**Product**
A radio-controlled flagman robot: a dressed figure that waves two light batons above an LED sign, on an electric cart.

**Who needs it, and why**
- Road contractors, who now put a person at the head of a lane closure, where traffic hits first.
- Each contractor sets its own messages and dresses the figure in its own workwear.

**Volume and price**
- 10 a year, mid-priced.
- Our shop cuts, folds, welds, machines and assembles. Suppliers do coating, castings, plastics, extrusions and electronics.

**What it must do**
- Wave each baton 20 to 40 times a minute through at least 80°, starting below level.
- Show text at least 350 mm high, with messages chosen by radio.
- Drive at 4 to 6 km/h, and climb 10 %.
- Work an 8 h shift on one charge, from 24 V chargers.

**Must fit**
- Stock batons: 470 mm long, 0.25 kg, handle 28 mm.
- Adult rain jacket (about 410 mm across the chest), rain trousers, hard hat.

**Size and mass**
- In use, arms moving: 2.4 m high, 1.3 m wide, 1.6 m long at most.
- Up to 550 mm above the road: within 650 mm width, the strip between cones and barrier.
- 160 kg at most.

**Loads and surroundings**
- Rain and spray; stands in a 15 m/s wind.
- No lasting damage from a 250 N push from behind, a 150 N sideways pull on an elbow, or a 100 N sideways tug at a baton's tip.

**Safety and service**
- An emergency stop halts wheels and arms, also on a slope, while the sign stays lit. Releasing it starts nothing.
- Losing the radio signal stops travel.
- Batteries come out without tools on live terminals.

**Design reasoning**

**1. What the brief loads hardest**

A tall figure on a narrow cart tips before it breaks. A pull of 150 N along the elbow's axis has 131 N sideways at 1.61 m, less a little for its upward part: about 205 N m. Straight to the side, the same pull gives 150 × 1.61 = 241 N m. At 125 kg, with the wheels' middles 182 mm from the centre line, the weight would right the cart with only 125 × 9.81 × 0.182 = 223 N m, and the pull would tip it. So I put the wheels 202 mm out and load the cart to 155 kg: 155 × 9.81 × 0.202 = 307 N m. A castor turned inward shortens the lever to 187 mm, which leaves 284 N m. At the elbow it then takes some 307 / 1.61 = 190 N to tip the cart, so no sideways pull there loads the arms much harder. The baton tug does.

The mass belongs low. Three 8 mm steel plates, 13 kg together, lie across the bottom rails behind the batteries. The lowest is welded in, and the others are bolted to it. Each cart is weighed, and gets as many loose plates as bring it to 155 kg, on bolts to match.

**2. Cart width and steering**

The strip allows 650 mm. A castor swung outward reaches 102.5 mm past its swivel. Swivels at 222 mm would fill the strip and right the cart with 338 N m, but leave a radio driver no room for error. At 182 mm, 40 mm would be free on each side, but a castor turned inward would leave 254 N m, hardly more than the pull's 241. I put them at 202 mm: 609 mm over the wheels, and 20 mm free on each side.

A steered axle needs a linkage and a servo. Two driven rear wheels and two free castors steer by speed difference alone.

**3. Drive**

- On a 10 % slope with 3 % rolling resistance, 155 × 9.81 × 0.13 = 198 N. On 260 mm tyres that is 12.8 N m a wheel, against 18 N m rated.
- At 90 rpm the tyres run 4.4 km/h.
- The bought right-angle worm gearmotors have spring-applied brakes. They bolt to 6 mm plates, which two axle ties space apart.
- The bottom rails stop ahead of the wheels, so a wheel comes off sideways once the skirt is off.

**4. Waving without reversing a motor**

Thirty strokes a minute for 8 h is 14,400 strokes. A motor on the elbow would reverse 28,800 times a shift. A crank turns one way and sets both ends of the stroke mechanically.

- A 35.5 mm crank on a 50 mm rocker swings 2 × asin(35.5/50) = 90°, from 22° below level to 68° above, measured in the arm's leaning plane.
- A baton's whole weight at its tip needs 0.25 × 9.81 × 0.612 = 1.5 N m at the elbow, about 1.1 N m at the crank. The wiper-type gearmotor is rated 9 N m, and its worm holds the arm at rest.
- Only the forearm moves. Swinging from the shoulder would lengthen the lever from 612 to about 880 mm, and make the jacket work at its shoulder seam.

**5. An elbow that takes a tug**

- A 100 N tug at the tip, along the elbow's axis, puts 61 N m on the elbow. Two flange bearings about 65 mm apart take it as 940 N each. Straight to the side, the tug also turns the arm with up to 30 N m; whether rod and gearbox hold that has to be worked out.
- The 12 mm shaft bends over the 21.5 mm between hub and bearing: 20 N m, or 119 MPa, in stainless steel 303.
- The rocker is 15 mm aluminium plate, at most 81 MPa at its blade's first bolt hole.
- Each upper arm is a 5 mm steel plate folded to an L, with a welded outer cheek and two gussets. I estimate 140 MPa locally under the tug; this is still to be tested.
- The rocker is a full disc that closes the cover's notch, so no edge shears a finger.

**6. A steel person inside ordinary clothes**

A self-supporting moulded body would need moulds, and its walls would have to carry the arms' loads. I use 30 mm square tube for legs, hips, spine and shoulders, and light shells for shape. A 250 N push at 1,500 mm bends each leg tube with 125 N × 984 mm = 123 N m, about 66 MPa. The torso halves and head are sintered nylon: ten sets a year don't pay for moulds. The leg shells are vacuum-formed ABS.

**7. Sign**

Two 16 × 16 dot modules at 25 mm pitch give text 15 × 25 + 11 = 386 mm high. They sit in an aluminium frame with a 2 mm back, bolted to two posts of 25 × 25 × 3 tube on the cart. Hung from the figure, the sign would load the legs and have to come off with it. A 250 N push on the bar between the posts gives each post's root 93 N m, about 59 MPa.

**8. Energy and stopping**

- Arms 43 W, sign 31 W and controls 10 W for 8 h, plus 20 minutes' travel at 100 W, come to about 705 Wh, or 29 Ah. Two 12 V, 50 Ah batteries in series give an estimated 36 Ah before I stop discharging them.
- They are clamped, fused and wired on a cradle low in the cart. With the left skirt off, the pack slides out after one connector and two bolts.
- The stop button drops the main contactor. Rolling motors can still feed the drive controller, so its enable input hangs on the contactor's coil supply and the brakes close at once. The sign is fed ahead of the contactor. A separate start button restarts the machine.

**9. Cables**

Battery and drive cables rise through deck grommets and glands into an IP66 box at the rear. Three keyed plugs on its front wall serve the arms and the sign, so figure and sign come off as units. The arm cables climb inside the trousers; the sign's runs along the deck and through the floor stand.

**Making, at ten a year**

- Chassis: sawn 25 mm tube and laser-cut plate, welded and powder-coated yellow. Tubes sealed by welds get a vent hole.
- Skirts and rear panel: flat laser-cut sheet, screwed on for access.
- Cranks and rockers: laser-cut, with holes finished in a jig.
- Shafts, rods and spacers turned; hubs milled.
- Arm covers and sign corners: sintered nylon, which needs no tooling for their shapes.
- Bought: gearmotors, wheels, castors, batteries, controller, radio, enclosure, LED modules, bearings, rod ends, batons, clothes.

**Assembly**

1. Weld and coat the chassis with both stands.
2. Fit castors, gearmotors and wheels. Slide in the loose ballast plates and bolt them down.
3. Build the battery pack on the bench, slide it in and bolt it from below.
4. Fit the control box, its wired plate and its lid.
5. Build the sign and bolt it to its posts.
6. Weld and coat the figure's frame. Add leg shells and trousers, then the floor stand, arms, torso and head, jacket, batons and hat.
7. Lift the figure on and hold it with four padded saddles.
8. Plug in, weigh with rear panel and skirts on the scale, and make up the ballast to 155 kg. Screw them on, test.

**Check against the brief**

- Waving: met, 30 a minute through 90°, from 22° below level.
- Text height: met, 386 mm. Messages by radio: met, through the relay board; each contractor loads its own texts through the sign's plug.
- Speed and slope: met, 4.4 km/h; 12.8 of 18 N m.
- Shift: met on paper, 29 of 36 Ah; to be tested, also in the cold and with worn batteries. 24 V charging: met, by a 24 V, 10 A socket.
- Batons and workwear: met. Two clamps hold each 28 mm handle, and the bust leaves up to 18 mm of slack under the jacket. Hat band and elastic waist adjust; to change trousers, the floor stand comes off.
- Size: met. 2.17 of 2.4 m high at the top of the stroke, 1.17 of 1.3 m wide at the bottom, 1.44 of 1.6 m long; 609 of 650 mm wide near the road.
- Mass: open until weighed. An estimated 142 kg and 13 kg of ballast make 155 of 160 kg; a heavier cart leaves out loose plates, up to 8.7 kg.
- Wind: to be tested. From the side I estimate 140 N m, against 284 at the worst castor position.
- Push from behind: met in posts and legs, 59 and 66 MPa against a yield strength of 235; the floor stand and its saddles are to be tested.
- Elbow pull: met on paper in balance and bracket. Level and straight to the side it gives 241 N m, and even with a castor turned inward 155 × 9.81 × 0.187 = 284 N m right the cart. At the shoulder it bends the bracket with 150 × 0.27 = 40 N m, less than half of the baton tug's 100 × 0.88 = 88 N m. The floor stand's test takes in this pull.
- Baton tug: to be worked out at rod and gearbox, and tested at the bracket. The cart stands: a level tug at a raised baton gives 216 N m, against 284 with a castor turned inward.
- Rain: to be tested.
- Emergency stop: provided for; to be tested at full speed downhill.
- Radio loss: to be tested; it depends on the fail-safe setting of the bought receiver and controller.
- Battery removal: met. One plug parts the leads, and the two bolts hold only the cradle.
- Price: not costed.

Weak spots:

- With a castor turned inward, the righting moment falls to about 284 N m, so a sideways push of some 170 N at the shoulders still tips the cart. So does a storm. The load grows with the square of the wind speed: the estimated 140 N m at 15 m/s become 202 at 18 m/s, and reach 284 at about 21 m/s. The manual must therefore have the cart leave the road when gusts pass 18 m/s; the wind test has to bear this out.
- There is no obstacle sensor; the operator must watch the path. This stays open: either the buyer agrees to it, or the front gets a bumper switch that stops the drives.
- The arms have no slip clutch. The relay board cuts a blocked motor.
- The battery pack weighs over 30 kg, a lift for two people. A low trolley is to come with each cart, but isn't in the model yet: its top 190 mm above the road, so that the pack slides straight onto it. Lifting it from there to a bench still takes two.

design.py (build123d, millimetres) builds the pieces and their assembly, and ends with product, the parts list, where each made piece names the folder of its shop programs. Its other words: bodies: what moves as one, the first standing still; joins: how the copies of a body hold; joints: a tree, each at 0 in the pose drawn; loops: pins that close a linkage; rolls: how it runs on the floor; cables: drawn only; order: each copy with the way it comes from, and how far; show: about six seconds of the product at work; along: threaded on before the wire is fixed; slings: cloth or cord fast to two bodies; yearly: how many are made in a year; spec: the ratings, loads, sizes and flows of such a product; drives: what moves each axis; tools: tool points with their payload. Part 1 of 5:

FILE: design.py
"""Radio-controlled flagman robot: a dressed figure waves two light batons above an LED sign, on an electric cart.

x runs to the figure's left, y rearward from the cart's front face, z up from the road. A side is +1 (left) or -1 (right).
"""

import math
from bisect import bisect
from functools import cache

from build123d import *


SIDES = (1, -1)
LEFT, RIGHT, FRONT, REAR, UP, DOWN = (1, 0, 0), (-1, 0, 0), (0, -1, 0), (0, 1, 0), (0, 0, 1), (0, 0, -1)

# Holes and washers
CLEAR_M3, CLEAR_M4, CLEAR_M5, CLEAR_M6, CLEAR_M8, CLEAR_M12 = 3.4, 4.5, 5.5, 6.6, 9, 12.5
PILOT_35, CLEAR_35, PILOT_42, CLEAR_42, PILOT_48, CLEAR_48 = 2.8, 3.8, 3.3, 4.8, 3.8, 5.5  # for 3.5, 4.2 and 4.8 tapping screws
CLINCH_M6_HOLE, STANDOFF_M3_HOLE, VENT = 8.7, 4.2, 4
TAPPED_M4, TAPPED_M5, TAPPED_M6, TAPPED_M8 = 4, 5, 6, 8
BALL_WASHER, WASHER_M12, LOCK_M4, LOCK_M5, LOCK_M6, LOCK_M8 = 3, 2.5, 0.5, 0.6, 0.7, 0.8  # hardened and plain washer; serrated safety washers
HEAD_M6, HEAD_M8 = 12, 15  # ways for cap screws' heads through a tube's far wall

# Cart
CART_W, CART_L, SKIRT_Z, DECK_Z = 510, 1330, 165, 450
SKIN, DECK_T, PLATE_T = 1.5, 2, 6
TUBE, TUBE_WALL, THICK_WALL, BORE_R = 25, 2, 3, 1
SLOT_W, PLUG_HEAD, PLUG_L = 130, 1.5, 11
FRAME_X, FRAME_TOP = CART_W / 2 - SKIN, DECK_Z - DECK_T
RAIL_X, RAIL_L, CROSS_L = FRAME_X - TUBE / 2, CART_L - 2 * SKIN, 2 * (FRAME_X - TUBE)
LOW_Z, HIGH_Z, POST_L = SKIRT_Z + TUBE / 2, FRAME_TOP - TUBE / 2, FRAME_TOP - SKIRT_Z - 2 * TUBE
PANEL_H, PANEL_Z = FRAME_TOP - SKIRT_Z, (FRAME_TOP + SKIRT_Z) / 2
NOSE_Y, TAIL_Y, SLOT_X = SKIN + TUBE / 2, CART_L - SKIN - TUBE / 2, (SLOT_W + TUBE) / 2
SKIRT_SCREWS, REAR_SCREW_PITCH = 6, 180
SKIRT_PITCH = (TAIL_Y - NOSE_Y) / (SKIRT_SCREWS - 1)
SKIRT_ROW = [(k - (SKIRT_SCREWS - 1) / 2) * SKIRT_PITCH for k in range(SKIRT_SCREWS)]
SKIRT_HOLES = [(y, HIGH_Z - PANEL_Z) for y in SKIRT_ROW] + [(y, LOW_Z - PANEL_Z) for y in SKIRT_ROW[:4] + SKIRT_ROW[-1:]] + [(SKIRT_ROW[0], 0), (SKIRT_ROW[-1], 0)]
REAR_HOLES = [(side * RAIL_X, k * REAR_SCREW_PITCH / 2) for side in SIDES for k in SIDES]

# Castors, 125 mm, with a 100 x 85 plate drilled 80 x 60
CASTOR_X, CASTOR_Y, CASTOR_D, CASTOR_W, TRAIL, CASTOR_AXLE = 202, 58, 125, 32, 40, 10
CASTOR_TOP, CASTOR_PITCH, CASTOR_PLATE_T = (85, 100, 4.5), (60, 80), 8
CASTOR_TOP_Z = SKIRT_Z - CASTOR_PLATE_T
CASTOR_PAD = (SLOT_X, FRAME_X, SKIN, 120)  # from x, to x, from y, to y
CASTOR_HEADING = {1: -32, -1: -148}  # where each wheel trails, from +x
RACE_D, RACE_Z, FORK_GAP, FORK_T = 66, 144, 40, 4

# Rear wheels, 3.00-4, on 17 mm keyed shafts
AXLE_Y, WHEEL_X, TYRE_D, TYRE_W, RIM_D, RIM_LIP_D, RIM_W = 1040, 202, 260, 85, 104, 124, 62
TREAD_BLOCKS, TREAD_DEPTH = 22, 5
AXLE_Z, AXLE_D, KEY, KEY_L, KEY_SEAT = TYRE_D / 2, 17, 5, 30, 3
HUB_D, HUB_FROM, HUB_TO = 32, -35, 20  # along the axle, from the tyre's middle
GEARBOX_X, GEARBOX_PILOT, GEARBOX_PITCH, DRIVE_RAIL_Y = 144, 40, (70, 66), 880
DRIVE_D, DRIVE_RISE, DRIVE_INSET, DRIVE_PLUG = 84, 40, 44, (120, 14)
MOTOR_PLATE_SEAT, MOTOR_PLATE_DROP, MOTOR_PLATE_RISE, MOTOR_PLATE_LUG, KEYHOLE = 55, 50, 106, (15, 8), 22
AXLE_TIES = [(AXLE_Y, 220), (AXLE_Y - 68, LOW_Z)]  # y, z of the tubes that brace the motor plates against each other
BOTTOM_RAIL_L = DRIVE_RAIL_Y + TUBE / 2 - SKIN  # it ends at the wheel bay, so that a wheel comes off sideways

# Batteries, 12 V 50 Ah, clamped and wired on a cradle that slides out to the left
BATTERY, BATTERY_Y, BATTERY_GAP, TERMINAL, TERMINAL_H = (165, 197, 170), 620, 1, (55, 70), 10
TRAY_L, TRAY_W, TRAY_H, TRAY_T, TRAY_RAIL_PITCH = 390, 204, 22, 2, 160
TRAY_Z, TIE_X, TIE_L = SKIRT_Z + TUBE, 174, 215
CRADLE_W, CRADLE_WINDOW, CRADLE_BOLTS = 195, (115, 135), [(side * 182, side * 45) for side in SIDES]
CRADLE_Z = TRAY_Z + TRAY_T
BATTERY_X, BATTERY_Z = (BATTERY[0] + BATTERY_GAP) / 2, CRADLE_Z + PLATE_T
BATTERY_TOP = BATTERY_Z + BATTERY[2]
BATTERY_PAD, BATTERY_SQUEEZE, FUSE_X, FUSE_HOLDER, FUSE_PITCH = (320, 18, 6), 2, 63, (64, 24, 20), 78
CONNECTOR_X, CONNECTOR, CONNECTOR_LAP, CONNECTOR_PITCH, CONNECTOR_POLES = 140, (37, 48, 16), 15, 19, 16  # a two-pole battery connector of the SB 50 size
CLAMP_BAR_Z = BATTERY_TOP + BATTERY_PAD[2] - BATTERY_SQUEEZE + TUBE / 2
CLAMP_BAR_TOP = CLAMP_BAR_Z + TUBE / 2
LEAD_D, LEAD_CLIPS, CLIP_REACH, CLIP_T = 6, (82, 48), 12, 1  # the batteries' leads; x of their P-clips
SLOT_RAIL_L = BATTERY_Y - TRAY_RAIL_PITCH / 2 - TUBE / 2 - SKIN

# Ballast, three plates across the bottom rails behind the batteries; the lowest is welded in
BALLAST, BALLAST_Y, BALLAST_BOLTS = (500, 138, 8), 795, [(side * 200, 0) for side in SIDES]
BALLAST_TOP = SKIRT_Z + TUBE + 3 * BALLAST[2]

# Sign
DOTS, DOT_PITCH, DOT_D = 16, 25, 11
SIGN_W, SIGN_H, SIGN_Y, SIGN_Z, SIGN_DEEP = 850, 450, 210, 978, 63
BEZEL, BEZEL_WALL, FIN_AT, FIN_W, CORNER, SPIGOT_L, SPIGOT_PLAY = 24, 2, 34, 17, 45, 25, 0.3
BEZEL_GROOVES = (12, 24, 36)
MODULE, MODULE_FACE, MODULE_PITCH, MODULE_EDGE = DOTS * DOT_PITCH, 3, 150, 10
BACK_T, BACK_INSET, BACK_SCREW_AT, BEZEL_REAR = 2, 2, 10, 4
GASKET_W, GASKET_T, REBATE_AT, REBATE, SEALANT_DEEP = 6, 3, 17, 2.1, 4
BACK_Y = SIGN_Y + SIGN_DEEP
SIGN_POST_X, SIGN_POST_Y, SIGN_POST_TOP, SIGN_BAR_Z, SIGN_BOLT_PITCH = 160, BACK_Y + BACK_T + TUBE / 2, 1244, 1222, 340
LONG_BEZEL_L, SHORT_BEZEL_L = SIGN_W - 2 * CORNER, SIGN_H - 2 * CORNER
LONG_BEZEL_SCREWS, SHORT_BEZEL_SCREWS = 6, 4  # close enough for the back to press its gasket all round
LONG_BEZEL_HOLES = [(k / (LONG_BEZEL_SCREWS - 1) - 0.5) * (LONG_BEZEL_L - SPIGOT_L) for k in range(LONG_BEZEL_SCREWS)]
SHORT_BEZEL_HOLES = [(k / (SHORT_BEZEL_SCREWS - 1) - 0.5) * (SHORT_BEZEL_L - SPIGOT_L) for k in range(SHORT_BEZEL_SCREWS)]
BACK_HOLES = [(x, k * (SIGN_H / 2 - BACK_SCREW_AT)) for x in LONG_BEZEL_HOLES for k in SIDES] + [(k * (SIGN_W / 2 - BACK_SCREW_AT), z) for z in SHORT_BEZEL_HOLES for k in SIDES]
MODULE_HOLES = [(i * MODULE_PITCH, k * (MODULE / 2 - MODULE_EDGE)) for i in (-1, 0, 1) for k in SIDES]
SIGN_BOLTS = [(i * SIGN_POST_X, k * SIGN_BOLT_PITCH / 2) for i in SIDES for k in SIDES]
SENSOR, SENSOR_Z, SENSOR_AT, SENSOR_OFFSET = (40, 42, 46), -28, 49, 8
SENSOR_RING, SENSOR_GROOVE, SIGN_VENT = (13, 2), (17.6, 1.5), (-385, -188)  # O-ring's bore and cord, its groove, and the breather
SIGN_GLAND, CARD_AT, CARD, SUPPLY_AT, SUPPLY = (385, -160), (240, 70), (100, 70), (290, -100), (110, 60, 18)
CARD_HOLES = [(i * (CARD[0] / 2 - 5), k * (CARD[1] / 2 - 5)) for i in SIDES for k in SIDES]
SUPPLY_HOLES = [(i * (SUPPLY[0] / 2 - 5), 0) for i in SIDES]
SIGN_STANDOFFS = [(CARD_AT[0] + x, CARD_AT[1] + z) for x, z in CARD_HOLES] + [(SUPPLY_AT[0] + x, SUPPLY_AT[1] + z) for x, z in SUPPLY_HOLES]
STANDOFF_L, KNURL = 8, 0.08

# Control box
BOX_POST_X, BOX_POST_Y, BOX_POST_TOP, BOX_BAR = 112.5, 1040, 795, (25, 12, TUBE_WALL)
BOX_W, BOX_H, BOX_DEEP, LID_DEEP, BOX_WALL, BOX_R, BOX_Z = 260, 350, 96, 34, 3, 10, 680
BOX_Y = BOX_POST_Y + TUBE / 2
BOX_SCREWS, BOX_THREAD = [(side * BOX_POST_X, z) for side in SIDES for z in (-145, 85)], 11  # blind M5 inserts in its back
LATCH_PITCH, LATCH_W, HINGE_X, HINGE_D, HINGE_PIN, HINGE_L, HINGE_PLAY = 220, 28, BOX_W / 2 + 6, 11, 4, 40, 0.3
LID_OPEN, LATCH_OPEN = 192, 181
SOCKETS, SOCKET_Z = {"right arm": -50, "left arm": 0, "sign": 50}, -157
SOCKET_FLANGE, SOCKET_NOSE, SOCKET_STEM, CABLE_PLUG_L = (19, 3), (14, 9), 14, 42  # round IP68 connectors
SIDE_FITTING_Y, MODE_SWITCH_Z, BOX_VENT_Z, ANTENNA, ANTENNA_AT = BOX_DEEP / 2, 15, -120, (120, 26, 8), (-40, 60)
FLOOR_GLANDS, FLOOR_GLAND_Y, GROMMET_HOLE, DRIVE_CABLE_D = {-75: 20, -30: 20, 15: 16, 78: 16}, 42, 20, 11  # x and thread of each gland
PLATE_W, PLATE_H, PLATE_Z, PLATE_STANDS, PLATE_SHEET = 230, 294, 15, 11, 1.5
PLATE_HOLES = [(i * (PLATE_W / 2 - 8), k * (PLATE_H / 2 - 8)) for i in SIDES for k in SIDES]
PLATE_Y = BOX_Y + BOX_WALL + PLATE_STANDS + PLATE_SHEET
# Units on the electrical plate: x, z, width, height, depth; each has two ears
UNITS = {"Drive controller": (-36, -92, 124, 76, 36), "Breaker": (78, -92, 40, 64, 40), "Contactor": (76, -8, 46, 46, 48),
         "Fuse block": (2, -8, 62, 64, 30), "Receiver": (-74, 8, 52, 44, 22), "Battery guard": (-74, -34, 52, 34, 22), "Holster": (72, 54, 56, 56, 32)}
EAR, EAR_T, TRANSMITTER, HOLSTER_WALL, HOLSTER_LIP = 12, 2, (50, 96, 24), 2.5, 18
BOARD, BOARD_AT, BOARD_T = (136, 100), (-42, 82), 1.6
BOARD_HOLES = [(i * (BOARD[0] / 2 - 5), k * (BOARD[1] / 2 - 5)) for i in SIDES for k in SIDES] + [(3.5, -27)]  # the fifth takes the push on the arms' plugs
PANEL_HOLE, PANEL_PITCH, PANEL_ROW_Z = 22, 52, 125
PANEL_ROW = SOCKET_AT, KEY_AT, STOP_AT, START_AT = [((k - 1.5) * PANEL_PITCH, PANEL_ROW_Z) for k in range(4)]  # the devices on the lid

# Floor stand and the figure's frame
STRUT, STAND_X, STAND_Y, STAND_L, STAND_Z = 30, 135, 665, 190, 493
FOOT_W, FOOT_H, FOOT_L, FOOT_SPLAY = 20, 30, 240, 27
FOOT_DIP = math.degrees(math.asin((STAND_Z - DECK_Z) / math.hypot(FOOT_L, FOOT_H / 2)) - math.atan2(FOOT_H / 2, FOOT_L))
SADDLE_AT, SADDLE_W, SADDLE_T, SADDLE_PITCH, SADDLE_L, SADDLE_GAP = 182, 20, 2, 42, 56, 23
SADDLE_PAD, SADDLE_SQUEEZE, SOLE_T, ANKLE_Z = (18, 10, 6), 0.9, 8, 548
SADDLE_H = STAND_Z - DECK_Z + FOOT_H / 2 / math.cos(math.radians(FOOT_DIP)) - SADDLE_AT * math.tan(math.radians(FOOT_DIP)) + SADDLE_PAD[2] - SADDLE_SQUEEZE
SPINE_Y, SOLE_PITCH, SOLE_Z, HIP_Z, SHOULDER_Z = 690, 56, STAND_Z + STRUT / 2, 1215, 1640
WAIST_X, WAIST_Y, WAIST_R, WAIST_T, WAIST_SCREW_X, WAIST_CABLE = 62, 665, 110, 6, 80, (98, 655, 20)
WAIST_Z, LEG_L, SPINE_L = HIP_Z + STRUT / 2, HIP_Z - STRUT / 2 - SOLE_Z - SOLE_T, SHOULDER_Z - HIP_Z - STRUT
ARM_CABLE_D, LEG_CABLE = 6, (-STRUT / 2 - 3, -8)  # where an arm's cable runs up its leg tube

# Arms. In an arm's plane s runs ahead of its axis, u up, and w outward along the axis.
ARM_X, ARM_Y, ARM_Z, ARM_SPLAY, ARM_LEAN = 270, 463, 1614, 25, 16
ARM_POSE = {1: 55, -1: 51}
BATON_FROM, GRIP_AT, LAMP_AT, BATON_TO, GRIP_D, LAMP_D, LAMP_BORE, LAMP_THREAD = 142, 250, 322, 612, 28, 38, 34, 15
CHANNEL_FROM, CHANNEL_TO, CHANNEL_T, CHANNEL_INSIDE, CHANNEL_TOP, CHANNEL_DROP = 68, 246, 2, 32, 16, 16
CLAMPS, BAND, CHANNEL_STEP, CHANNEL_LIP, CUFF = (192, 234), (9, 0.7), 170, 4, (104, 180)  # worm-drive clamps, the flanges' cut-back under them, and where the cuff lies
CHANNEL_HALF = CHANNEL_INSIDE / 2 + CHANNEL_T
CRANK_R, ROCKER_R, ROD_L, ROCKER_LEAD = 35.5, 50, 195, 67
CRANK_T, CRANK_HUB, CRANK_END, CRANK_KEY, CRANK_KEY_SEAT, CRANK_KEYWAY = 12, 15, 11, 4, 2.5, 7.8  # keyway DIN 6885 for a 12 mm shaft
DISC_R, ROCKER_T, BLADE_H, BLADE_TO, BLADE_BOLTS = 60, 15, 24, 136, (82, 124)
HUB_L, HUB_H, HUB_T, HUB_BOLTS, SHAFT_D, SHAFT_L, PIN_D = 52, 24, 12, (17, -17), 12, 90, 4
HUB_SPIGOT_D, HUB_SPIGOT_L, HUB_SPIGOT_FIT = 18, 14, 0.05
BEARING_PITCH, BEARING_FOOT, BEARING_H, BEARING_EYES = 48, 5.5, 17, (19, 7.5)  # 12 mm flange bearing KFL001
WIPER_PCD, WIPER_NOSE, WIPER_SHAFT, WIPER_OFFSET, WIPER_JOURNAL = 51, 22, 12, 38, 15
BALL_D, BALL_W, ROD_END_L, ROD_END_THREAD, ROD_D, ROD_THREAD = 12.7, 9, 30, 14, 8, 18  # M6 rod ends
CRANK_S, CRANK_U = -ROD_L, math.sqrt(ROCKER_R**2 - CRANK_R**2)
SWING = math.degrees(math.asin(CRANK_R / ROCKER_R))
ARM_LOW, ARM_HIGH = 90 - ROCKER_LEAD - SWING, 90 - ROCKER_LEAD + SWING
LEVER_FACE = ROCKER_T - CHANNEL_INSIDE / 2  # w of the outer faces of crank and rocker
ROD_W, CRANK_W, ROCKER_W, HUB_W = LEVER_FACE + BALL_WASHER + BALL_W / 2, LEVER_FACE - CRANK_T / 2, LEVER_FACE - ROCKER_T / 2, LEVER_FACE + HUB_T / 2
ROD_CUT, SPACER_L = ROD_L - 2 * (ROD_END_L - 11), CHANNEL_INSIDE - ROCKER_T
ROCKER_PIN = (ROCKER_R * math.cos(math.radians(ROCKER_LEAD)), ROCKER_R * math.sin(math.radians(ROCKER_LEAD)))
WIPER_HOLES = [(WIPER_PCD / 2 * math.cos(math.radians(a)), WIPER_PCD / 2 * math.sin(math.radians(a))) for a in (90, 210, 330)]
# Bracket and cover close round the linkage. They are drawn along the bracket's web, which falls toward the elbow
BRACKET_TILT, CHEEK, BRACKET_T, BRACKET_NOSE, BRACKET_TAIL, OUTER_TAIL, SHAFT_CLEAR = 13, 22, 5, 22, -297, -170, 16
TAIL_TOP, TAIL_CORNER, TAIL_EDGE, TAPER_FROM = 6, 8, 5, -250  # the web runs on past the shoulder bar, and narrows there to clear the armpit
GUSSETS, GUSSET_TOP, GUSSET_TOE, GUSSET_LUG = (-257, -287), 2, 6, 4  # s of the gussets, opposite the front and rear walls of the shoulder bar
ELBOW_R, COVER_T, COVER_EDGE_R, COVER_PLAY = 65, 3, 8, 0.5
NOTCH_RUN, NOTCH_PLAY = 35, 2  # the cover's notch runs so many degrees past each end of the stroke, which leaves 27 mm beside the blade
BRACKET_WEB, CHEEK_OUT = COVER_T - ELBOW_R, CHEEK + BRACKET_T
BEND_TOP = BRACKET_WEB + BRACKET_T
WEB_UNDER, WEB_EDGE, CHEEK_TABS, CHEEK_TAB, TAB_PLAY = BRACKET_WEB - BRACKET_T, CHEEK + BRACKET_T / 2, (-140, -10), (20, 4), 0.3
OUTER_CHEEK = [(BRACKET_NOSE, BRACKET_WEB, 0), (BRACKET_NOSE, 52, 22), (OUTER_TAIL, -46, 6), (OUTER_TAIL, BRACKET_WEB, 0)]  # corners s, u, radius
COVER_EARS, COVER_EAR_R, COVER_SCREW = [(-90, 64), (-200, 53)], 6, (-80, -30)  # two ears on the inner cheek, and one screw in the outer one

# Figure. Rows: z, middle x, half width, front y, back y, fullness in front, fullness behind (2 is an ellipse).
CLOTH, SHELL, NECK_Y, NECK_Z, NECK_KEY, TORSO_Z, YOKE_Z, HEM_Z, VEE_Z = 2, 3, 622, 1812, 50, 1476, 1478, 1180, 1728
JACKET = [(HEM_Z, 0, 196, 520, 788, 2.6, 2.5), (1215, 0, 204, 512, 795, 2.6, 2.5), (1270, 0, 204, 510, 795, 2.6, 2.4), (1380, 0, 198, 511, 783, 2.6, 2.4),
          (YOKE_Z, 0, 195, 510, 776, 2.6, 2.4), (1560, 0, 197, 505, 774, 2.6, 2.5), (1640, 0, 204, 504, 774, 2.6, 2.6), (1700, 0, 207, 514, 768, 2.5, 2.6),
          (1745, 0, 200, 532, 756, 2.4, 2.5), (1772, 0, 168, 545, 740, 2.2, 2.3), (1796, 0, 112, 555, 714, 2, 2), (NECK_Z, 0, 72, 558, 694, 2, 2),
          (1826, 0, 64, 556, 690, 2, 2), (1844, 0, 62, 554, 690, 2, 2)]
TROUSER_LEG = [(510, 132, 56, 624, 750, 2.2, 2.2), (545, 130, 66, 608, 762, 2.2, 2.2), (620, 127, 67, 600, 770, 2.2, 2.2), (800, 118, 76, 586, 778, 2.2, 2.2),
               (930, 106, 86, 572, 772, 2.1, 2.1), (1040, 86, 98, 560, 770, 2, 2), (1140, 68, 107, 555, 774, 2, 2),
               *[(z, WAIST_X, WAIST_R, WAIST_Y - WAIST_R, WAIST_Y + WAIST_R, 2, 2) for z in (1205, WAIST_Z + 20)]]
HEAD = [(NECK_Z, 0, 53, 570, 678, 2, 2), (1832, 0, 51, 566, 673, 2, 2), (1842, 0, 50, 557, 671, 1.9, 2), (1849, 0, 50, 538, 670, 1.7, 2), (1860, 0, 52, 529, 670, 1.7, 2),
        (1880, 0, 58, 527, 672, 1.9, 2), (1905, 0, 64, 526, 680, 2.2, 2.1), (1935, 0, 68, 525, 690, 2.5, 2.2), (1965, 0, 69, 523, 695, 2.5, 2.2),
        (1995, 0, 64, 533, 689, 2.3, 2.2), (2018, 0, 49, 552, 671, 2.1, 2.1), (2031, 0, 29, 578, 646, 2, 2), (2036, 0, 10, 600, 624, 2, 2)]
HEAD_ROOM = [(NECK_Z + 4, 0, 48, 574, 673, 2, 2), (1845, 0, 46, 563, 666, 2, 2), (1872, 0, 50, 535, 667, 1.8, 2), (1905, 0, 60, 531, 676, 2.1, 2.1), (1938, 0, 63, 535, 686, 2.3, 2.2),
             (1965, 0, 65, 529, 691, 2.4, 2.2), (1995, 0, 60, 538, 684, 2.3, 2.2), (2016, 0, 45, 557, 666, 2.1, 2.1), (2029, 0, 22, 587, 637, 2, 2)]
# The face: x, z, spread across, spread above, spread below, height
FACE = [(0, 1906, 11, 28, 9, 18), (12, 1903, 8, 8, 7, 4),  # nose, nostrils
        (30, 1938, 16, 8, 11, -8), (30, 1937, 10, 4, 4, 4), (28, 1953, 22, 7, 5, 3),  # eye sockets, eyes, brows
        (0, 1885, 20, 7, 4, 5), (0, 1875, 16, 4, 6, 4.5), (0, 1880, 24, 3, 3, -3),  # lips
        (0, 1857, 18, 9, 9, 3), (42, 1915, 15, 12, 18, 3)]  # chin, cheekbones
EAR_AT, EAR_SIZE = (66, 603, 1925), (8, 15, 27)
HAT_Y, HAT_Z, HAT_TILT, HAT_WALL, CREST_W, CREST_H = 606, 1950, 5, 2.5, 11, 11
HAT_SLOT, HAT_SLOT_AT = (22, 5), (-32, 27)
HAT = [(0, 0, 95, -136, 124, 2, 2), (7, 0, 89, -120, 113, 2, 2), (15, 0, 84, -106, 105, 2.1, 2.1), (27, 0, 82, -101, 102, 2.1, 2.1), (55, 0, 77, -93, 95, 2.1, 2.1),
       (82, 0, 64, -78, 79, 2.1, 2.1), (102, 0, 45, -55, 55, 2, 2), (114, 0, 24, -30, 30, 2, 2), (118, 0, 9, -11, 11, 2, 2)]
BAND_Z, BAND_W, BAND_TILT, CHIN_CUP, STRAP_D = 1962, 22, 14, (0, 549, 1838), 4
# Sleeves, in the arm's plane: s and u of the top, s and u of the underside, half width
UPPER_SLEEVE = [(-256, 86, -256, 30, 16), (-246, 112, -246, 0, 36), (-222, 130, -222, -32, 52), (-180, 134, -184, -54, 61), (-125, 116, -140, -64, 64),
                (-66, 102, -100, -80, 65), (-16, 78, -58, -93, 64)]
ELBOW_SLEEVE = [UPPER_SLEEVE[-1], (-3, 76, -2, -97, 63)]
# The same along and above the arm itself
FOREARM_SLEEVE = [(74, 40, -26, -87, 61), (94, 36, 40, -94, 56), (118, 32, 102, -78, 48), (142, 25, 142, -44, 35), (154, 21, 154, -24, 25), (166, 20.5, 166, -21, 23.5)]
# Folds of the cloth: depth, waves round the limb, wave length along it, phase
JACKET_FOLDS = [(2.2, 9, 900, 0.4), (1.6, 5, -260, 1.9), (1.2, 13, -700, 4.0)]
TROUSER_FOLDS = [(3.4, 1, 125, 0.3), (2.8, 2, -170, 2.0), (2.4, 5, 620, 1.0), (1.6, 3, 88, 4.1)]
SLEEVE_FOLDS = [(2.4, 2, 85, 0.5), (1.8, 5, -190, 2.2)]
GATHERS, GATHER_PITCH, GATHER_H = 6, 18, 17  # the cloth that the lowered arm takes up lies in pleats over the raised elbow
PLACKET_W, COLLAR_W, POCKET, TAPE = 56, 19, (70, 175, 1325, 1360), (1528, 1548)
SIDE_SEAM_Y, SEAM_W, SEAM_H, HEM_W = 668, 8, 1.5, 24
LAPEL = [(8, VEE_Z - 30), (74, VEE_Z + 8), (70, VEE_Z + 52), (8, VEE_Z + 52)]  # x and z of its corners; the collar cuts its inner edge
ANKLE_CUFF, ANKLE_GATHERS = (556, 32, 5), (2, 8)  # height, width and depth of the elastic's crease; depth and number of the gathers below it
SNAP_D, FLAP_SNAPS, LAPEL_SNAP = 12, (1280, 1430, 1580), (1738, 24)  # heights; height and angle from the front
TORSO_SLACK, ARMHOLE, ARMHOLE_X = 18, (638, 1631, 118, 121), 108
TORSO_MOUNTS, SEAM_BOSSES = [(70, SHOULDER_Z), (-70, SHOULDER_Z), (0, 1520)], [(side * x, z) for side in SIDES for x, z in ((66, 1797), (166, 1488))]
BOSS_FLOOR, NECK_PLAY = 4, 0.6
# Half a leg, about its tube: z, middle x, half width, depth in front of the parting
LEG = [(560, -4, 40, 44), (640, -7, 45, 52), (730, -9, 52, 60), (820, -13, 52, 56), (930, -23, 63, 65), (1040, -40, 73, 68), (1130, -50, 77, 72), (1190, -52, 77, 72)]
LEG_WALL, LEG_GAP, LEG_DROP, LEG_SCREWS, DIMPLE_D, DIMPLE_DRAFT, DIMPLE_R = 2, 1, 12, (620, 900), 16, 20, 5


# ---------------------------------------------------------------- Flowing shapes


def through(rows, at):
    """The row at `at`, on curves that pass through the given rows and never overshoot them."""
    k = min(max(bisect([r[0] for r in rows], at) - 1, 0), len(rows) - 2)
    step = rows[k + 1][0] - rows[k][0]
    t = (at - rows[k][0]) / step

    def rate(j, i):
        j = min(max(j, 0), len(rows) - 2)
        return (rows[j + 1][i] - rows[j][i]) / (rows[j + 1][0] - rows[j][0])

    def slope(j, i):
        p, q = rate(j - 1, i), rate(j, i)
        return 2 * p * q / (p + q) if p * q > 0 else 0

    return [(1 + 2 * t) * (1 - t) ** 2 * rows[k][i] + t * (1 - t) ** 2 * step * slope(k, i) + t * t * (3 - 2 * t) * rows[k + 1][i]
            + t * t * (t - 1) * step * slope(k + 1, i) for i in range(1, len(rows[0]))]


def spaced(start, end, step):
    count = max(round((end - start) / step), 2)
    return [start + (end - start) * k / count for k in range(count + 1)]


def fade(value, gone, full):
    t = min(max((value - gone) / (full - gone), 0), 1)
    return t * t * (3 - 2 * t)


def folds(waves, turn, along):
    return sum(depth * math.sin(round_it * turn + 2 * math.pi * along / length + phase) for depth, round_it, length, phase in waves)


def oval(turn, half_across, half_along, fullness):
    """The radius of a full oval, at an angle from its `along` axis."""
    return (abs(math.sin(turn) / half_across) ** fullness + abs(math.cos(turn) / half_along) ** fullness) ** (-1 / fullness)


def skin_point(rows, z, turn, inset=0, relief=None):
    """The point of an upright body at height z and an angle from its front, `inset` under its surface."""

    def plain(height):
        x, half, y0, y1, front, back = through(rows, height)
        radius = oval(turn, half, (y1 - y0) / 2, front if math.cos(turn) > 0 else back)
        return Vector(x, (y0 + y1) / 2, height) + outward * radius

    outward = Vector(math.sin(turn), -math.cos(turn), 0)
    low, high = max(z - 4, rows[0][0]), min(z + 4, rows[-1][0])
    steep = min(math.hypot(1, (plain(high) - plain(low)).dot(outward) / (high - low)), 3)
    point = plain(z)
    return point + outward * ((relief(turn, point) if relief else 0) - inset * steep)


def loop(ring):
    """A closed outline through the points, as four curves that meet smoothly."""
    n, twice = len(ring) // 4, ring + ring
    ways = [(twice[k * n + 1] - twice[k * n - 1]) / 2 for k in range(5)]
    return Wire([Edge.make_spline(twice[k * n : k * n + n + 1], ways[k : k + 2], parameters=list(range(n + 1)), scale=False) for k in range(4)])


def lofted(sections):
    return Solid.make_loft([loop(ring) for ring in sections])


def sheath(outer, inner, stretch=100):
    """The wall between two lofts that are open at both ends; one that bends is lofted a stretch of sections at a time."""
    lofts = [[lofted(sections[k : k + stretch + 1]).faces() for k in range(0, len(sections) - 1, stretch)] for sections in (outer, inner)]
    rims = [Face(lofts[0][k][end].outer_wire(), [lofts[1][k][end].outer_wire()]) for k, end in ((0, 4), (-1, 5))]
    return Solid(Shell([face for surface in lofts for faces in surface for face in faces[:4]] + rims)).fix()


def levels(rows, z0, z1, step):
    """Heights at even steps along the body's outline."""
    fine = spaced(z0, z1, 0.25)
    sizes, run = [through(rows, z)[1:4] for z in fine], [0]
    for a, b in zip(sizes, sizes[1:]):
        run.append(run[-1] + math.hypot(fine[1] - fine[0], max(abs(q - p) for p, q in zip(a, b))))
    return [z0] + [fine[bisect(run, at)] for at in spaced(0, run[-1], step)[1:-1]] + [z1]


def rings(rows, heights, inset=0, relief=None, points=40, crowd=0):
    """Sections of an upright body; `crowd` gathers their points toward the front."""
    turns = [t - crowd * math.sin(t) for t in (math.pi * ((2 * k + points // 4 + 1) % (2 * points) / points - 1) for k in range(points))]
    return [[skin_point(rows, z, turn, inset(z) if callable(inset) else inset, relief) for turn in turns] for z in heights]


def upright(*sizes, **style):
    return lofted(rings(*sizes, **style))


def arm_plane(side):
    """x ahead along the level arm, y up in its plane of swing, z along its axis (outward on the right side)."""
    splay, lean = math.radians(ARM_SPLAY), math.radians(ARM_LEAN)
    out = Vector(side * math.cos(splay) * math.cos(lean), math.sin(splay) * math.cos(lean), math.sin(lean))
    return Plane((side * ARM_X, ARM_Y, ARM_Z), (side * math.sin(splay), -math.cos(splay), 0), out * -side)


def turned(along, across, angle):
    c, s = math.cos(math.radians(angle)), math.sin(math.radians(angle))
    return along * c - across * s, along * s + across * c


def sleeve(side, rows, inset=0, cuff=0):
    """Sections of a sleeve. With a cuff, its end grows square and its wall thicker by that much, and its top is gathered."""
    run, top = [0], [0]
    for a, b in zip(rows, rows[1:]):
        run.append(run[-1] + math.hypot((b[0] + b[2] - a[0] - a[2]) / 2, (b[1] + b[3] - a[1] - a[3]) / 2, b[4] - a[4]))
        top.append(top[-1] + math.hypot(b[0] - a[0], b[1] - a[1]))
    sections, plane, end, gathered = [], arm_plane(side), run[-1], GATHERS * GATHER_PITCH
    stations = [(at, 0) for at in spaced(0, end, 12)]
    if cuff:
        stations = [(*through(list(zip(top, run)), along), GATHER_H * math.sin(math.pi * min(along, gathered) / GATHER_PITCH) ** 2)
                    for along in spaced(0, gathered, GATHER_PITCH / 6) + spaced(gathered, top[-1], 5)[1:]]
    for at, pleat in stations:
        s1, u1, s0, u0, half = through([(d, *row) for d, row in zip(run, rows)], at)
        middle, rise = Vector(s0 + s1, u0 + u1) / 2, Vector(s1 - s0, u1 - u0) / 2
        depth, fullness = fade(at, 0, 60) * fade(at, end, end - 45), 2.3 + 3 * bool(cuff) * fade(at, end - 80, end - 12)
        wall = inset and inset + cuff * fade(at, end - 50, end - 12)
        ring = []
        for turn in (2 * math.pi * k / 28 - math.pi / 2 for k in range(28)):
            radius = oval(turn, half, rise.length, fullness) + depth * folds(SLEEVE_FOLDS, turn, at) + pleat * fade(math.cos(turn), -0.6, 0.9) - wall
            ring.append(plane.from_local_coords(middle + (rise.normalized() * math.cos(turn) + Vector(0, 0, -side * math.sin(turn))) * radius))
        sections.append(ring)
    return sections


def jacket_folds(turn, point):
    return folds(JACKET_FOLDS, turn, point.Z) * fade(point.Z, 1750, 1660) * fade(abs(turn), 0.15, 0.5)


def jacket(z0, z1, inset=0):
    return rings(JACKET, levels(JACKET, z0, z1, 22 if z1 < VEE_Z else 14), inset, jacket_folds, 48)


def neckline(wider=0):
    """The V that the open collar leaves."""
    with BuildSketch(Plane.XZ.offset(-NECK_Y + 14)) as vee:
        Polygon((0, VEE_Z - 1.8 * wider), (44 + wider, NECK_Z), (60 + wider, NECK_Z + 40), (-60 - wider, NECK_Z + 40), (-44 - wider, NECK_Z), align=None)
    return extrude(vee.sketch, amount=150, dir=FRONT, mode=Mode.PRIVATE)


def block(x0, x1, y0, y1, z0, z1):
    return Solid.make_box(abs(x1 - x0), abs(y1 - y0), abs(z1 - z0), Plane((min(x0, x1), min(y0, y1), min(z0, z1))))


def peg(start, way, d, length):
    return Solid.make_cylinder(d / 2, length, Plane(start, z_dir=way))


# ---------------------------------------------------------------- Clothes and figure, drawn where they stand


def make_jacket_yoke():
    """The high-visibility top of the rain jacket, with both upper sleeves."""
    with BuildPart() as part:
        add(lofted(jacket(YOKE_Z, NECK_Z)))
        for side in SIDES:
            add(lofted(sleeve(side, UPPER_SLEEVE)))
        add(lofted(jacket(YOKE_Z, NECK_Z, CLOTH)), mode=Mode.SUBTRACT)
        for side in SIDES:
            add(lofted(sleeve(side, UPPER_SLEEVE, CLOTH)[1:]), mode=Mode.SUBTRACT)
        add(neckline(), mode=Mode.SUBTRACT)
    return part.part


def layer(z0, z1, outside, inside=0):
    """A layer of cloth between two heights over the jacket's surface."""
    return sheath(jacket(z0, z1, -outside), jacket(z0, z1, -inside))


def make_jacket_skirt():
    """The jacket's lower panel of coated oxford cloth, with two pocket flaps, felled side seams and a turned hem."""
    x0, x1, z0, z1 = POCKET
    with BuildPart() as flaps:
        add(layer(z0, z1, 3, -CLOTH / 2))
        add([block(side * x0, side * x1, 400, NECK_Y, HEM_Z, YOKE_Z) for side in SIDES], mode=Mode.INTERSECT)
    with BuildPart() as seams:
        add(layer(HEM_Z + 1, YOKE_Z - 1, SEAM_H, -CLOTH / 2))
        add(block(-300, 300, SIDE_SEAM_Y - SEAM_W / 2, SIDE_SEAM_Y + SEAM_W / 2, HEM_Z, YOKE_Z).fuse(block(-300, 300, 400, 900, HEM_Z, HEM_Z + HEM_W)), mode=Mode.INTERSECT)
        add(block(-PLACKET_W / 2 - 1, PLACKET_W / 2 + 1, 400, NECK_Y, HEM_Z, YOKE_Z), mode=Mode.SUBTRACT)
    with BuildPart() as part:
        add(layer(HEM_Z, YOKE_Z, 0, -CLOTH))
        add([flaps.part, seams.part])
    return part.part


def make_storm_flap():
    with BuildPart() as part:
        add(layer(HEM_Z + 2, VEE_Z - 36, 3))
        add(block(-PLACKET_W / 2, PLACKET_W / 2, 400, NECK_Y, HEM_Z - 10, VEE_Z), mode=Mode.INTERSECT)
    return part.part


def make_reflective_tape():
    with BuildPart() as part:
        add(layer(*TAPE, 1.5))
        add(block(-300, 300, NECK_Y, 900, HEM_Z, VEE_Z), mode=Mode.INTERSECT)
    return part.part


def make_snap():
    with BuildPart() as part:
        Cylinder(SNAP_D / 2, 2.5, align=(Align.CENTER, Align.CENTER, Align.MIN))
        fillet(part.faces().sort_by(Axis.Z)[-1].edges(), 1.5)
    return part.part


def make_collar():
    with BuildPart() as part:
        add(layer(VEE_Z - 40, JACKET[-1][0] - 2, CLOTH))
        add(neckline(COLLAR_W).fuse(block(-300, 300, 400, 900, NECK_Z - 9, NECK_Z + 60)), mode=Mode.INTERSECT)
        add(neckline(), mode=Mode.SUBTRACT)
    return part.part


def make_lapel(side):
    """The front's top corner, turned back beside the collar."""
    with BuildPart() as part:
        with BuildSketch(Plane.XZ.offset(14 - NECK_Y)):
            Polygon(*[(side * x, z) for x, z in LAPEL[::side]], align=None)
        extrude(amount=150, dir=FRONT)
        add(neckline(COLLAR_W), mode=Mode.SUBTRACT)
        add(layer(VEE_Z - 40, NECK_Z - 20, 3), mode=Mode.INTERSECT)
    return part.part


def make_forearm_sleeve(side):
    """Sewn to the upper sleeve; it hangs under the arm, has slack on top for the whole stroke, and its elastic cuff grips the channel."""
    pose = ARM_POSE[side]
    rows = ELBOW_SLEEVE + [(*turned(*row[:2], pose), *turned(*row[2:4], pose), row[4]) for row in FOREARM_SLEEVE]
    grip = block(*CUFF, 0.3 - CHANNEL_DROP, CHANNEL_TOP - 0.3, 0.3 - CHANNEL_HALF, CHANNEL_HALF - 0.3)
    with BuildPart() as part:
        add(sheath(sleeve(side, rows, cuff=6), sleeve(side, rows, CLOTH, cuff=6), stretch=6))
        add(grip.moved(arm_plane(side).location * Rot(0, 0, pose)), mode=Mode.SUBTRACT)
    return part.part


def make_trousers():
    def creases(turn, point):
        (z, wide, deep), (gather, count) = ANKLE_CUFF, ANKLE_GATHERS
        cuff = gather * math.cos(count * turn) * fade(point.Z, z + 2 * wide, z) - deep * math.exp(-(((point.Z - z) / wide) ** 2))
        return folds(TROUSER_FOLDS, turn, point.Z) * fade(point.Z, 1190, 1000) + cuff

    heights = spaced(TROUSER_LEG[0][0], TROUSER_LEG[-1][0], 16)
    with BuildPart() as part:
        add(sheath(*[rings(TROUSER_LEG, heights, inset, creases, 32) for inset in (0, CLOTH)]))
        split(bisect_by=Plane.YZ)
        mirror(about=Plane.YZ)
    return part.part


def face_relief(turn, point):
    def bump(x, z, across, above, below, height):
        dz = point.Z - z
        return height * math.exp(-(((abs(point.X) - x) / across) ** 2) - (dz / (above if dz > 0 else below)) ** 2)

    return sum(bump(*feature) for feature in FACE) * fade(math.cos(turn), 0, 0.4)


def make_head():
    """Hollow, with a square spigot and a flange that the torso's halves close on."""
    with BuildPart() as part:
        add(upright(HEAD, levels(HEAD, NECK_Z, HEAD[-1][0], 4), 0, face_relief, 56, crowd=0.55))
        with BuildSketch(*[Plane.YZ.offset(side * EAR_AT[0]) for side in SIDES]):
            with Locations(EAR_AT[1:]):
                Ellipse(*EAR_SIZE[1:], rotation=-12)
        extrude(amount=EAR_SIZE[0], both=True)
        fillet([e for e in part.edges().filter_by(GeomType.ELLIPSE) if abs(e.center().X) > EAR_AT[0]], 3)
        with BuildSketch(*[Plane.YZ.offset(side * (EAR_AT[0] + EAR_SIZE[0])) for side in SIDES]):
            with Locations((EAR_AT[1] - 2, EAR_AT[2])):
                Ellipse(EAR_SIZE[1] - 7, EAR_SIZE[2] - 9, rotation=-12)
        extrude(amount=3, both=True, mode=Mode.SUBTRACT)
        add(upright(HEAD_ROOM, levels(HEAD_ROOM, HEAD_ROOM[0][0], HEAD_ROOM[-1][0], 7), points=32), mode=Mode.SUBTRACT)
        with Locations((0, NECK_Y, NECK_Z)):
            Box(NECK_KEY, NECK_KEY, BOSS_FLOOR + NECK_PLAY, align=(Align.CENTER, Align.CENTER, Align.MAX))
            with Locations((0, 0, -BOSS_FLOOR - NECK_PLAY)):
                Box(NECK_KEY + 14, NECK_KEY + 14, BOSS_FLOOR, align=(Align.CENTER, Align.CENTER, Align.MAX))
            Cylinder(NECK_KEY / 2 - 5, 6 * BOSS_FLOOR, mode=Mode.SUBTRACT)
    return part.part


def torso(z0, z1, inset=0):
    return upright(JACKET, levels(JACKET, z0, z1, 14), lambda z: CLOTH + inset + TORSO_SLACK * fade(z, 1800, 1690), points=36)


@cache
def torso_shell():
    """The bust under the jacket, open below and at the arms"""
    y, z, long, high = ARMHOLE
    with BuildPart() as part:
        add(torso(TORSO_Z, NECK_Z))
        add(torso(TORSO_Z - 2, NECK_Z - 2 * BOSS_FLOOR - 1, SHELL), mode=Mode.SUBTRACT)
        for side in SIDES:
            with BuildSketch(Plane.YZ.offset(side * ARMHOLE_X)):
                with Locations((y, z)):
                    RectangleRounded(2 * long, 2 * high, 60)
            extrude(amount=side * 150, mode=Mode.SUBTRACT)
        with Locations((0, NECK_Y, NECK_Z)):
            Box(NECK_KEY + NECK_PLAY, NECK_KEY + NECK_PLAY, 4 * BOSS_FLOOR, mode=Mode.SUBTRACT)
        with Locations((0, NECK_Y, NECK_Z - BOSS_FLOOR)):
            Box(NECK_KEY + 16, NECK_KEY + 16, 3 * BOSS_FLOOR, align=(Align.CENTER, Align.CENTER, Align.MAX), mode=Mode.SUBTRACT)
    return part.part


def make_chest():
    """Front half of the torso: four screws draw it against the back"""
    with BuildPart() as part:
        add([peg((x, NECK_Y, z), FRONT, 18, 120) for x, z in SEAM_BOSSES])
        add(torso(TORSO_Z, NECK_Z, SHELL / 2), mode=Mode.INTERSECT)
        add(torso_shell())
        split(bisect_by=Plane.XZ.offset(-NECK_Y))
        add([peg((x, NECK_Y - BOSS_FLOOR, z), FRONT, 11, 150) for x, z in SEAM_BOSSES], mode=Mode.SUBTRACT)
        add([peg((x, NECK_Y, z), FRONT, CLEAR_42, BOSS_FLOOR) for x, z in SEAM_BOSSES], mode=Mode.SUBTRACT)
    return part.part


def make_back():
    """Rear half of the torso: three hollow posts stand on the spine and the shoulder bar"""
    seat = SPINE_Y + STRUT / 2
    with BuildPart() as part:
        add([peg((x, seat, z), REAR, 20, 100) for x, z in TORSO_MOUNTS] + [peg((x, NECK_Y, z), REAR, 18, 13) for x, z in SEAM_BOSSES])
        add(torso(TORSO_Z, NECK_Z, SHELL / 2), mode=Mode.INTERSECT)
        add(torso_shell())
        split(bisect_by=Plane.XZ.offset(-NECK_Y), keep=Keep.BOTTOM)
        add([peg((x, seat + BOSS_FLOOR, z), REAR, 13, 100) for x, z in TORSO_MOUNTS], mode=Mode.SUBTRACT)
        add([peg((x, seat, z), REAR, CLEAR_48, BOSS_FLOOR) for x, z in TORSO_MOUNTS], mode=Mode.SUBTRACT)
        add([peg((x, NECK_Y, z), REAR, PILOT_42, 13) for x, z in SEAM_BOSSES], mode=Mode.SUBTRACT)
    return part.part


def leg_body(wall=0):
    """The solid `wall` under a leg's front surface, with two dimples down to the tube. Its widest line lies behind the parting, for draft."""
    rows = [(z, x, half, -depth, depth + 2 * LEG_DROP, 2, 2) for z, x, half, depth in LEG]
    rows = [(rows[0][0] - 40, *rows[0][1:]), *rows, (rows[-1][0] + 40, *rows[-1][1:])]
    slope, deep = math.tan(math.radians(DIMPLE_DRAFT)), 70
    floor = DIMPLE_D / 2 + wall * math.tan(math.radians(45 - DIMPLE_DRAFT / 2))
    with BuildPart() as part:
        add(upright(rows, spaced(rows[0][0], rows[-1][0], 24), wall, points=28))
        add([Solid.make_cone(floor, floor + deep * slope, deep, Plane((0, wall - LEG_WALL - STRUT / 2, z), z_dir=FRONT)) for z in LEG_SCREWS], mode=Mode.SUBTRACT)
        fillet([e for f in part.faces().filter_by(GeomType.CONE) for e in f.edges().filter_by(GeomType.BSPLINE)], DIMPLE_R - wall)
    return part.part


def make_leg_shell_a():
    """Front of the left leg and back of the right one, vacuum formed"""
    with BuildPart() as part:
        add(leg_body())
        add(block(-200, 200, -200, -LEG_GAP / 2, LEG[0][0], LEG[-1][0]), mode=Mode.INTERSECT)
        add(leg_body(LEG_WALL), mode=Mode.SUBTRACT)
        add([peg((0, 0, z), FRONT, CLEAR_42, STRUT) for z in LEG_SCREWS], mode=Mode.SUBTRACT)
    return part.part


def make_leg_shell_b():
    with BuildPart() as part:
        add(mirror(make_leg_shell_a(), Plane.YZ, mode=Mode.PRIVATE))
    return part.part


HAT_PLACE = Location((0, HAT_Y, HAT_Z), (-HAT_TILT, 0, 0))


def hat_room():
    return upright(HAT, levels(HAT, 0, HAT[-1][0] - 6, 6), HAT_WALL, points=56, crowd=0.3)


def make_hard_hat():
    def crest(turn, point):
        return CREST_H * math.exp(-((point.X / CREST_W) ** 4)) * fade(point.Z, 25, 100) * (1.6 if math.cos(turn) > 0 else 0.5)

    with BuildPart() as part:
        add(upright(HAT, levels(HAT, 0, HAT[-1][0], 6), 0, crest, 56, crowd=0.3))
        add(hat_room(), mode=Mode.SUBTRACT)
        with BuildSketch(Plane.YZ):
            with Locations(HAT_SLOT_AT):
                SlotOverall(*HAT_SLOT)
        extrude(amount=HAT[0][2], both=True, mode=Mode.SUBTRACT)
    return part.part


def make_hat_harness():
    """The headband, with three lugs to the shell and a ratchet knob at the nape."""
    lugs_z, back = BAND_Z + 6, through(HEAD, BAND_Z - 24)[3]
    with BuildPart() as part:
        with Locations((0, HAT_Y, lugs_z)):
            Box(200, 20, 8)
            with Locations((0, -60, 16)):
                Box(20, 120, 8)
        add(hat_room().moved(HAT_PLACE), mode=Mode.INTERSECT)
        add(upright(HEAD, spaced(1915, 2005, 8), -3, points=32).intersect(Box(200, 260, BAND_W, mode=Mode.PRIVATE).moved(Location((0, HAT_Y, BAND_Z), (-BAND_TILT, 0, 0)))))
        add(peg((0, back - 6, BAND_Z - 24), REAR, 20, 18))
        add(upright(HEAD, spaced(1905, 2015, 8), 0.1, points=40), mode=Mode.SUBTRACT)
    return part.part


def make_chin_cup():
    with BuildPart() as part:
        Box(30, 14, 11)
        fillet(part.edges(), 3)
        with Locations(Plane.YZ):
            Hole(STRAP_D / 2)
    return part.part


def make_baton_grip():
    """The handle with its cells and switch collar; it lies along x, drawn from the arm's axis."""
    r, collar = GRIP_D / 2, LAMP_D / 2 + 1.5
    with BuildPart() as part:
        with BuildSketch():
            Polygon((BATON_FROM, 0), (BATON_FROM, r - 2), (BATON_FROM + 2, r), (GRIP_AT, r), (GRIP_AT + 14, collar), (GRIP_AT + 36, collar),
                    (GRIP_AT + 48, LAMP_D / 2), (LAMP_AT, LAMP_D / 2), (LAMP_AT, LAMP_BORE / 2), (LAMP_AT + LAMP_THREAD, LAMP_BORE / 2), (LAMP_AT + LAMP_THREAD, 0), align=None)
        revolve(axis=Axis.X)
        add(peg((GRIP_AT + 25, 0, 0), REAR, 12, collar + 2.5))
    return part.part


def make_baton_lamp():
    with BuildPart() as part:
        with BuildSketch():
            Polygon((LAMP_AT, LAMP_BORE / 2), (LAMP_AT, LAMP_D / 2), (BATON_TO - 14, LAMP_D / 2), (BATON_TO - 14, LAMP_D / 2 + 1), (BATON_TO - 2, LAMP_D / 2 + 1),
                    (BATON_TO, LAMP_D / 2 - 1), (BATON_TO, 0), (BATON_TO - 3, 0), (BATON_TO - 3, LAMP_BORE / 2), align=None)
        revolve(axis=Axis.X)
    return part.part


# ---------------------------------------------------------------- Tubes and plates


def hole(at, along, d, depth=TUBE_WALL):
    """A hole drilled in a jig: where it enters, its direction, diameter and depth."""
    return {"at": at, "along": along, "d": d, "depth": depth}


def vent(length, size=TUBE):
    """Lets the air out of a tube that is welded shut at both ends"""
    return hole((size / 2, 0, length / 2), RIGHT, VENT)


def sunk(size, z, clear, head, face, wall=TUBE_WALL):
    """A cap screw enters by one face and bears inside the other wall, so that it can't crush the tube"""
    entry, way = (0, face * size / 2, z), (0, -face, 0)
    return [hole(entry, way, clear, size), hole(entry, way, head, wall)]

def stand_point(side, end, along):
    """A point in plan on the middle line of a stand's foot; end is -1 in front, +1 behind."""
    splay = math.radians(FOOT_SPLAY)
    return side * (STAND_X + along * math.sin(splay)), STAND_Y + end * (STAND_L / 2 + along * math.cos(splay))


def saddle_screw(side, end, outward):
    x, y = stand_point(side, end, SADDLE_AT)
    dx, dy = turned(outward * SADDLE_PITCH / 2, 0, -FOOT_SPLAY)
    return x + side * dx, y + end * dy


def foot_cut(hand):
    """Mitre and bevel of a foot's root."""
    return hand * math.degrees(math.atan(math.tan(math.radians(FOOT_SPLAY)) / math.cos(math.radians(FOOT_DIP)))), -FOOT_DIP


ARM_AXIS = arm_plane(1).z_dir * -1


def cheek_x(y, z):
    """Where a line across the figure meets the left bracket."""
    return ARM_X - (CHEEK_OUT + (y - ARM_Y) * ARM_AXIS.Y + (z - ARM_Z) * ARM_AXIS.Z) / ARM_AXIS.X


SHOULDER_HALF = cheek_x(SPINE_Y, SHOULDER_Z)
SHOULDER_CUT = (math.degrees(math.atan2(ARM_AXIS.Y, ARM_AXIS.X)), math.degrees(math.atan2(ARM_AXIS.Z, ARM_AXIS.X)))
SIGN_POST_L, BOX_POST_L = SIGN_POST_TOP - DECK_Z - TUBE, BOX_POST_TOP - BOX_BAR[1] - DECK_Z - TUBE
SKIRT_PILOTS = [hole((TUBE / 2, 0, RAIL_L / 2 + y), RIGHT, PILOT_42) for y in SKIRT_ROW]
SQUARE, STOUT = (TUBE, TUBE, TUBE_WALL), (TUBE, TUBE, THICK_WALL)
HEAVY, THICK, FOOT = (STRUT, STRUT, TUBE_WALL), (STRUT, STRUT, THICK_WALL), (FOOT_W, FOOT_H, TUBE_WALL)

# Sawn tubes lie along z: width, height and wall, length, holes, and mitre and bevel of the first and the last cut
TUBES = {
    "Top rail": (SQUARE, RAIL_L, SKIRT_PILOTS + [hole((saddle_screw(1, end, 1)[0] - RAIL_X, TUBE / 2, saddle_screw(1, end, 1)[1] - SKIN), FRONT, PILOT_48) for end in SIDES]),
    "Bottom rail": (SQUARE, BOTTOM_RAIL_L, SKIRT_PILOTS[:4]),
    "Cross rail": (SQUARE, CROSS_L, [vent(CROSS_L)]),
    "Saddle rail": (SQUARE, CROSS_L, [hole((0, TUBE / 2, CROSS_L / 2 + saddle_screw(side, 1, -1)[0]), FRONT, PILOT_48) for side in SIDES]
                    + [hole((0, -TUBE / 2, CROSS_L / 2 + x - CLIP_REACH), REAR, PILOT_42) for x in LEAD_CLIPS] + [vent(CROSS_L)]),
    "Axle tie": (SQUARE, 2 * GEARBOX_X, [vent(2 * GEARBOX_X)]),
    "Front post": (SQUARE, POST_L, [hole((TUBE / 2, 0, POST_L / 2), RIGHT, PILOT_42), vent(POST_L / 2)]),
    "Rear post": (SQUARE, POST_L + TUBE, [hole((TUBE / 2, 0, z - SKIRT_Z), RIGHT, PILOT_42, TUBE) for z in (LOW_Z, PANEL_Z)]
                  + [hole((0, TUBE / 2, PANEL_Z - SKIRT_Z + z), FRONT, PILOT_42) for _, z in REAR_HOLES[:2]]),
    "Post": (SQUARE, POST_L, [vent(POST_L)]),
    "Slot rail": (SQUARE, SLOT_RAIL_L, [vent(SLOT_RAIL_L)]),
    "Nose rail": (SQUARE, CROSS_L / 2 - SLOT_X - TUBE / 2, [vent(CROSS_L / 2 - SLOT_X - TUBE / 2)]),
    "Clamp bar": (SQUARE, TRAY_L, [hole((0, TUBE / 2, TRAY_L / 2 + side * TIE_X), FRONT, CLEAR_M6, TUBE) for side in SIDES]
                  + [hole((0, TUBE / 2, TRAY_L / 2 + x + k * pitch / 2), FRONT, pilot)
                     for x, pitch, pilot in ((FUSE_X, FUSE_PITCH, PILOT_42), (CONNECTOR_X, CONNECTOR_PITCH, PILOT_35)) for k in SIDES]),
    "Foot bar": (STOUT, CART_W - 6, []),
    "Sign post": (STOUT, SIGN_POST_L, [each for k in SIDES for each in sunk(TUBE, SIGN_Z + k * SIGN_BOLT_PITCH / 2 - DECK_Z - TUBE, CLEAR_M6, HEAD_M6, 1, THICK_WALL)]),
    "Sign bar": (SQUARE, 2 * SIGN_POST_X - TUBE, [vent(2 * SIGN_POST_X - TUBE)]),
    "Box post": (SQUARE, BOX_POST_L, [each for _, z in BOX_SCREWS[:2] for each in sunk(TUBE, BOX_Z + z - DECK_Z - TUBE, CLEAR_M5, HEAD_M6, -1)]),
    "Box bar": (BOX_BAR, 2 * BOX_POST_X + TUBE, []),
    "Stand side": (THICK, STAND_L - 2 * STRUT, [each for k in SIDES for each in sunk(STRUT, STAND_L / 2 - STRUT + SPINE_Y - STAND_Y + k * SOLE_PITCH / 2, CLEAR_M8, HEAD_M8, -1, THICK_WALL)]),
    "Stand cross": (HEAVY, 2 * STAND_X + STRUT, []),
    "Stand foot A": (FOOT, FOOT_L, [], foot_cut(1)),
    "Stand foot B": (FOOT, FOOT_L, [], foot_cut(-1)),
    "Leg tube": (HEAVY, LEG_L, [hole((0, STRUT / 2, z - SOLE_Z - SOLE_T), FRONT, PILOT_42, STRUT) for z in LEG_SCREWS] + [vent(LEG_L, STRUT)]),
    "Hip bar": (HEAVY, 2 * STAND_X + STRUT, [hole((0, STRUT / 2, STAND_X + STRUT / 2 + side * WAIST_SCREW_X), FRONT, PILOT_48) for side in SIDES]),
    "Spine": (HEAVY, SPINE_L, [hole((0, STRUT / 2, TORSO_MOUNTS[2][1] - WAIST_Z), FRONT, PILOT_48), vent(SPINE_L, STRUT)]),
    "Shoulder bar": (HEAVY, 2 * SHOULDER_HALF, [hole((STRUT / 2, 0, SHOULDER_HALF + x), RIGHT, PILOT_48) for x, _ in TORSO_MOUNTS[:2]] + [vent(2 * SHOULDER_HALF, STRUT)],
                     SHOULDER_CUT, tuple(-a for a in SHOULDER_CUT)),
}


def sawn_tube(section, length, holes, first=(0, 0), last=(0, 0)):
    w, h, wall = section
    with BuildPart() as part:
        with BuildSketch(Plane.XY.offset(-w)):
            RectangleRounded(w, h, BORE_R + wall)
            RectangleRounded(w - 2 * wall, h - 2 * wall, BORE_R, mode=Mode.SUBTRACT)
        extrude(amount=length + 2 * w)
        for z, (mitre, bevel), keep in ((0, first, Keep.TOP), (length, last, Keep.BOTTOM)):
            split(bisect_by=Plane((0, 0, z), z_dir=(-math.tan(math.radians(mitre)), -math.tan(math.radians(bevel)), 1)), keep=keep)
        for each in holes:
            add(peg(each["at"], each["along"], each["d"], each["depth"]), mode=Mode.SUBTRACT)
    return part.part


def make_top_rail():
    return sawn_tube(*TUBES["Top rail"])


def make_bottom_rail():
    return sawn_tube(*TUBES["Bottom rail"])


def make_cross_rail():
    return sawn_tube(*TUBES["Cross rail"])


def make_saddle_rail():
    return sawn_tube(*TUBES["Saddle rail"])


def make_axle_tie():
    return sawn_tube(*TUBES["Axle tie"])


def make_front_post():
    return sawn_tube(*TUBES["Front post"])


def make_rear_post():
    return sawn_tube(*TUBES["Rear post"])


def make_post():
    return sawn_tube(*TUBES["Post"])


def make_slot_rail():
    return sawn_tube(*TUBES["Slot rail"])


def make_nose_rail():
    return sawn_tube(*TUBES["Nose rail"])


def make_clamp_bar():
    return sawn_tube(*TUBES["Clamp bar"])


def make_foot_bar():
    return sawn_tube(*TUBES["Foot bar"])


def make_sign_post():
    return sawn_tube(*TUBES["Sign post"])


def make_sign_bar():
    return sawn_tube(*TUBES["Sign bar"])


def make_box_post():
    return sawn_tube(*TUBES["Box post"])


def make_box_bar():
    return sawn_tube(*TUBES["Box bar"])


def make_stand_side():
    return sawn_tube(*TUBES["Stand side"])


def make_stand_cross():
    return sawn_tube(*TUBES["Stand cross"])


def make_stand_foot_a():
    return sawn_tube(*TUBES["Stand foot A"])


def make_stand_foot_b():
    return sawn_tube(*TUBES["Stand foot B"])


def make_leg_tube():
    return sawn_tube(*TUBES["Leg tube"])


def make_hip_bar():
    return sawn_tube(*TUBES["Hip bar"])


def make_spine():
    return sawn_tube(*TUBES["Spine"])


def make_shoulder_bar():
    return sawn_tube(*TUBES["Shoulder bar"])


def outline(corners):
    """A face through corners x, y, radius."""
    with BuildSketch() as sketch:
        Polygon(*[c[:2] for c in corners], align=None)
        for x, y, radius in corners:
            if radius:
                fillet(sketch.vertices().sort_by_distance((x, y, 0))[0], radius)
    return sketch.sketch


def discs(points, d):
    return [Face(Wire.make_circle(d / 2, Plane((x, y, 0)))) for x, y in points]
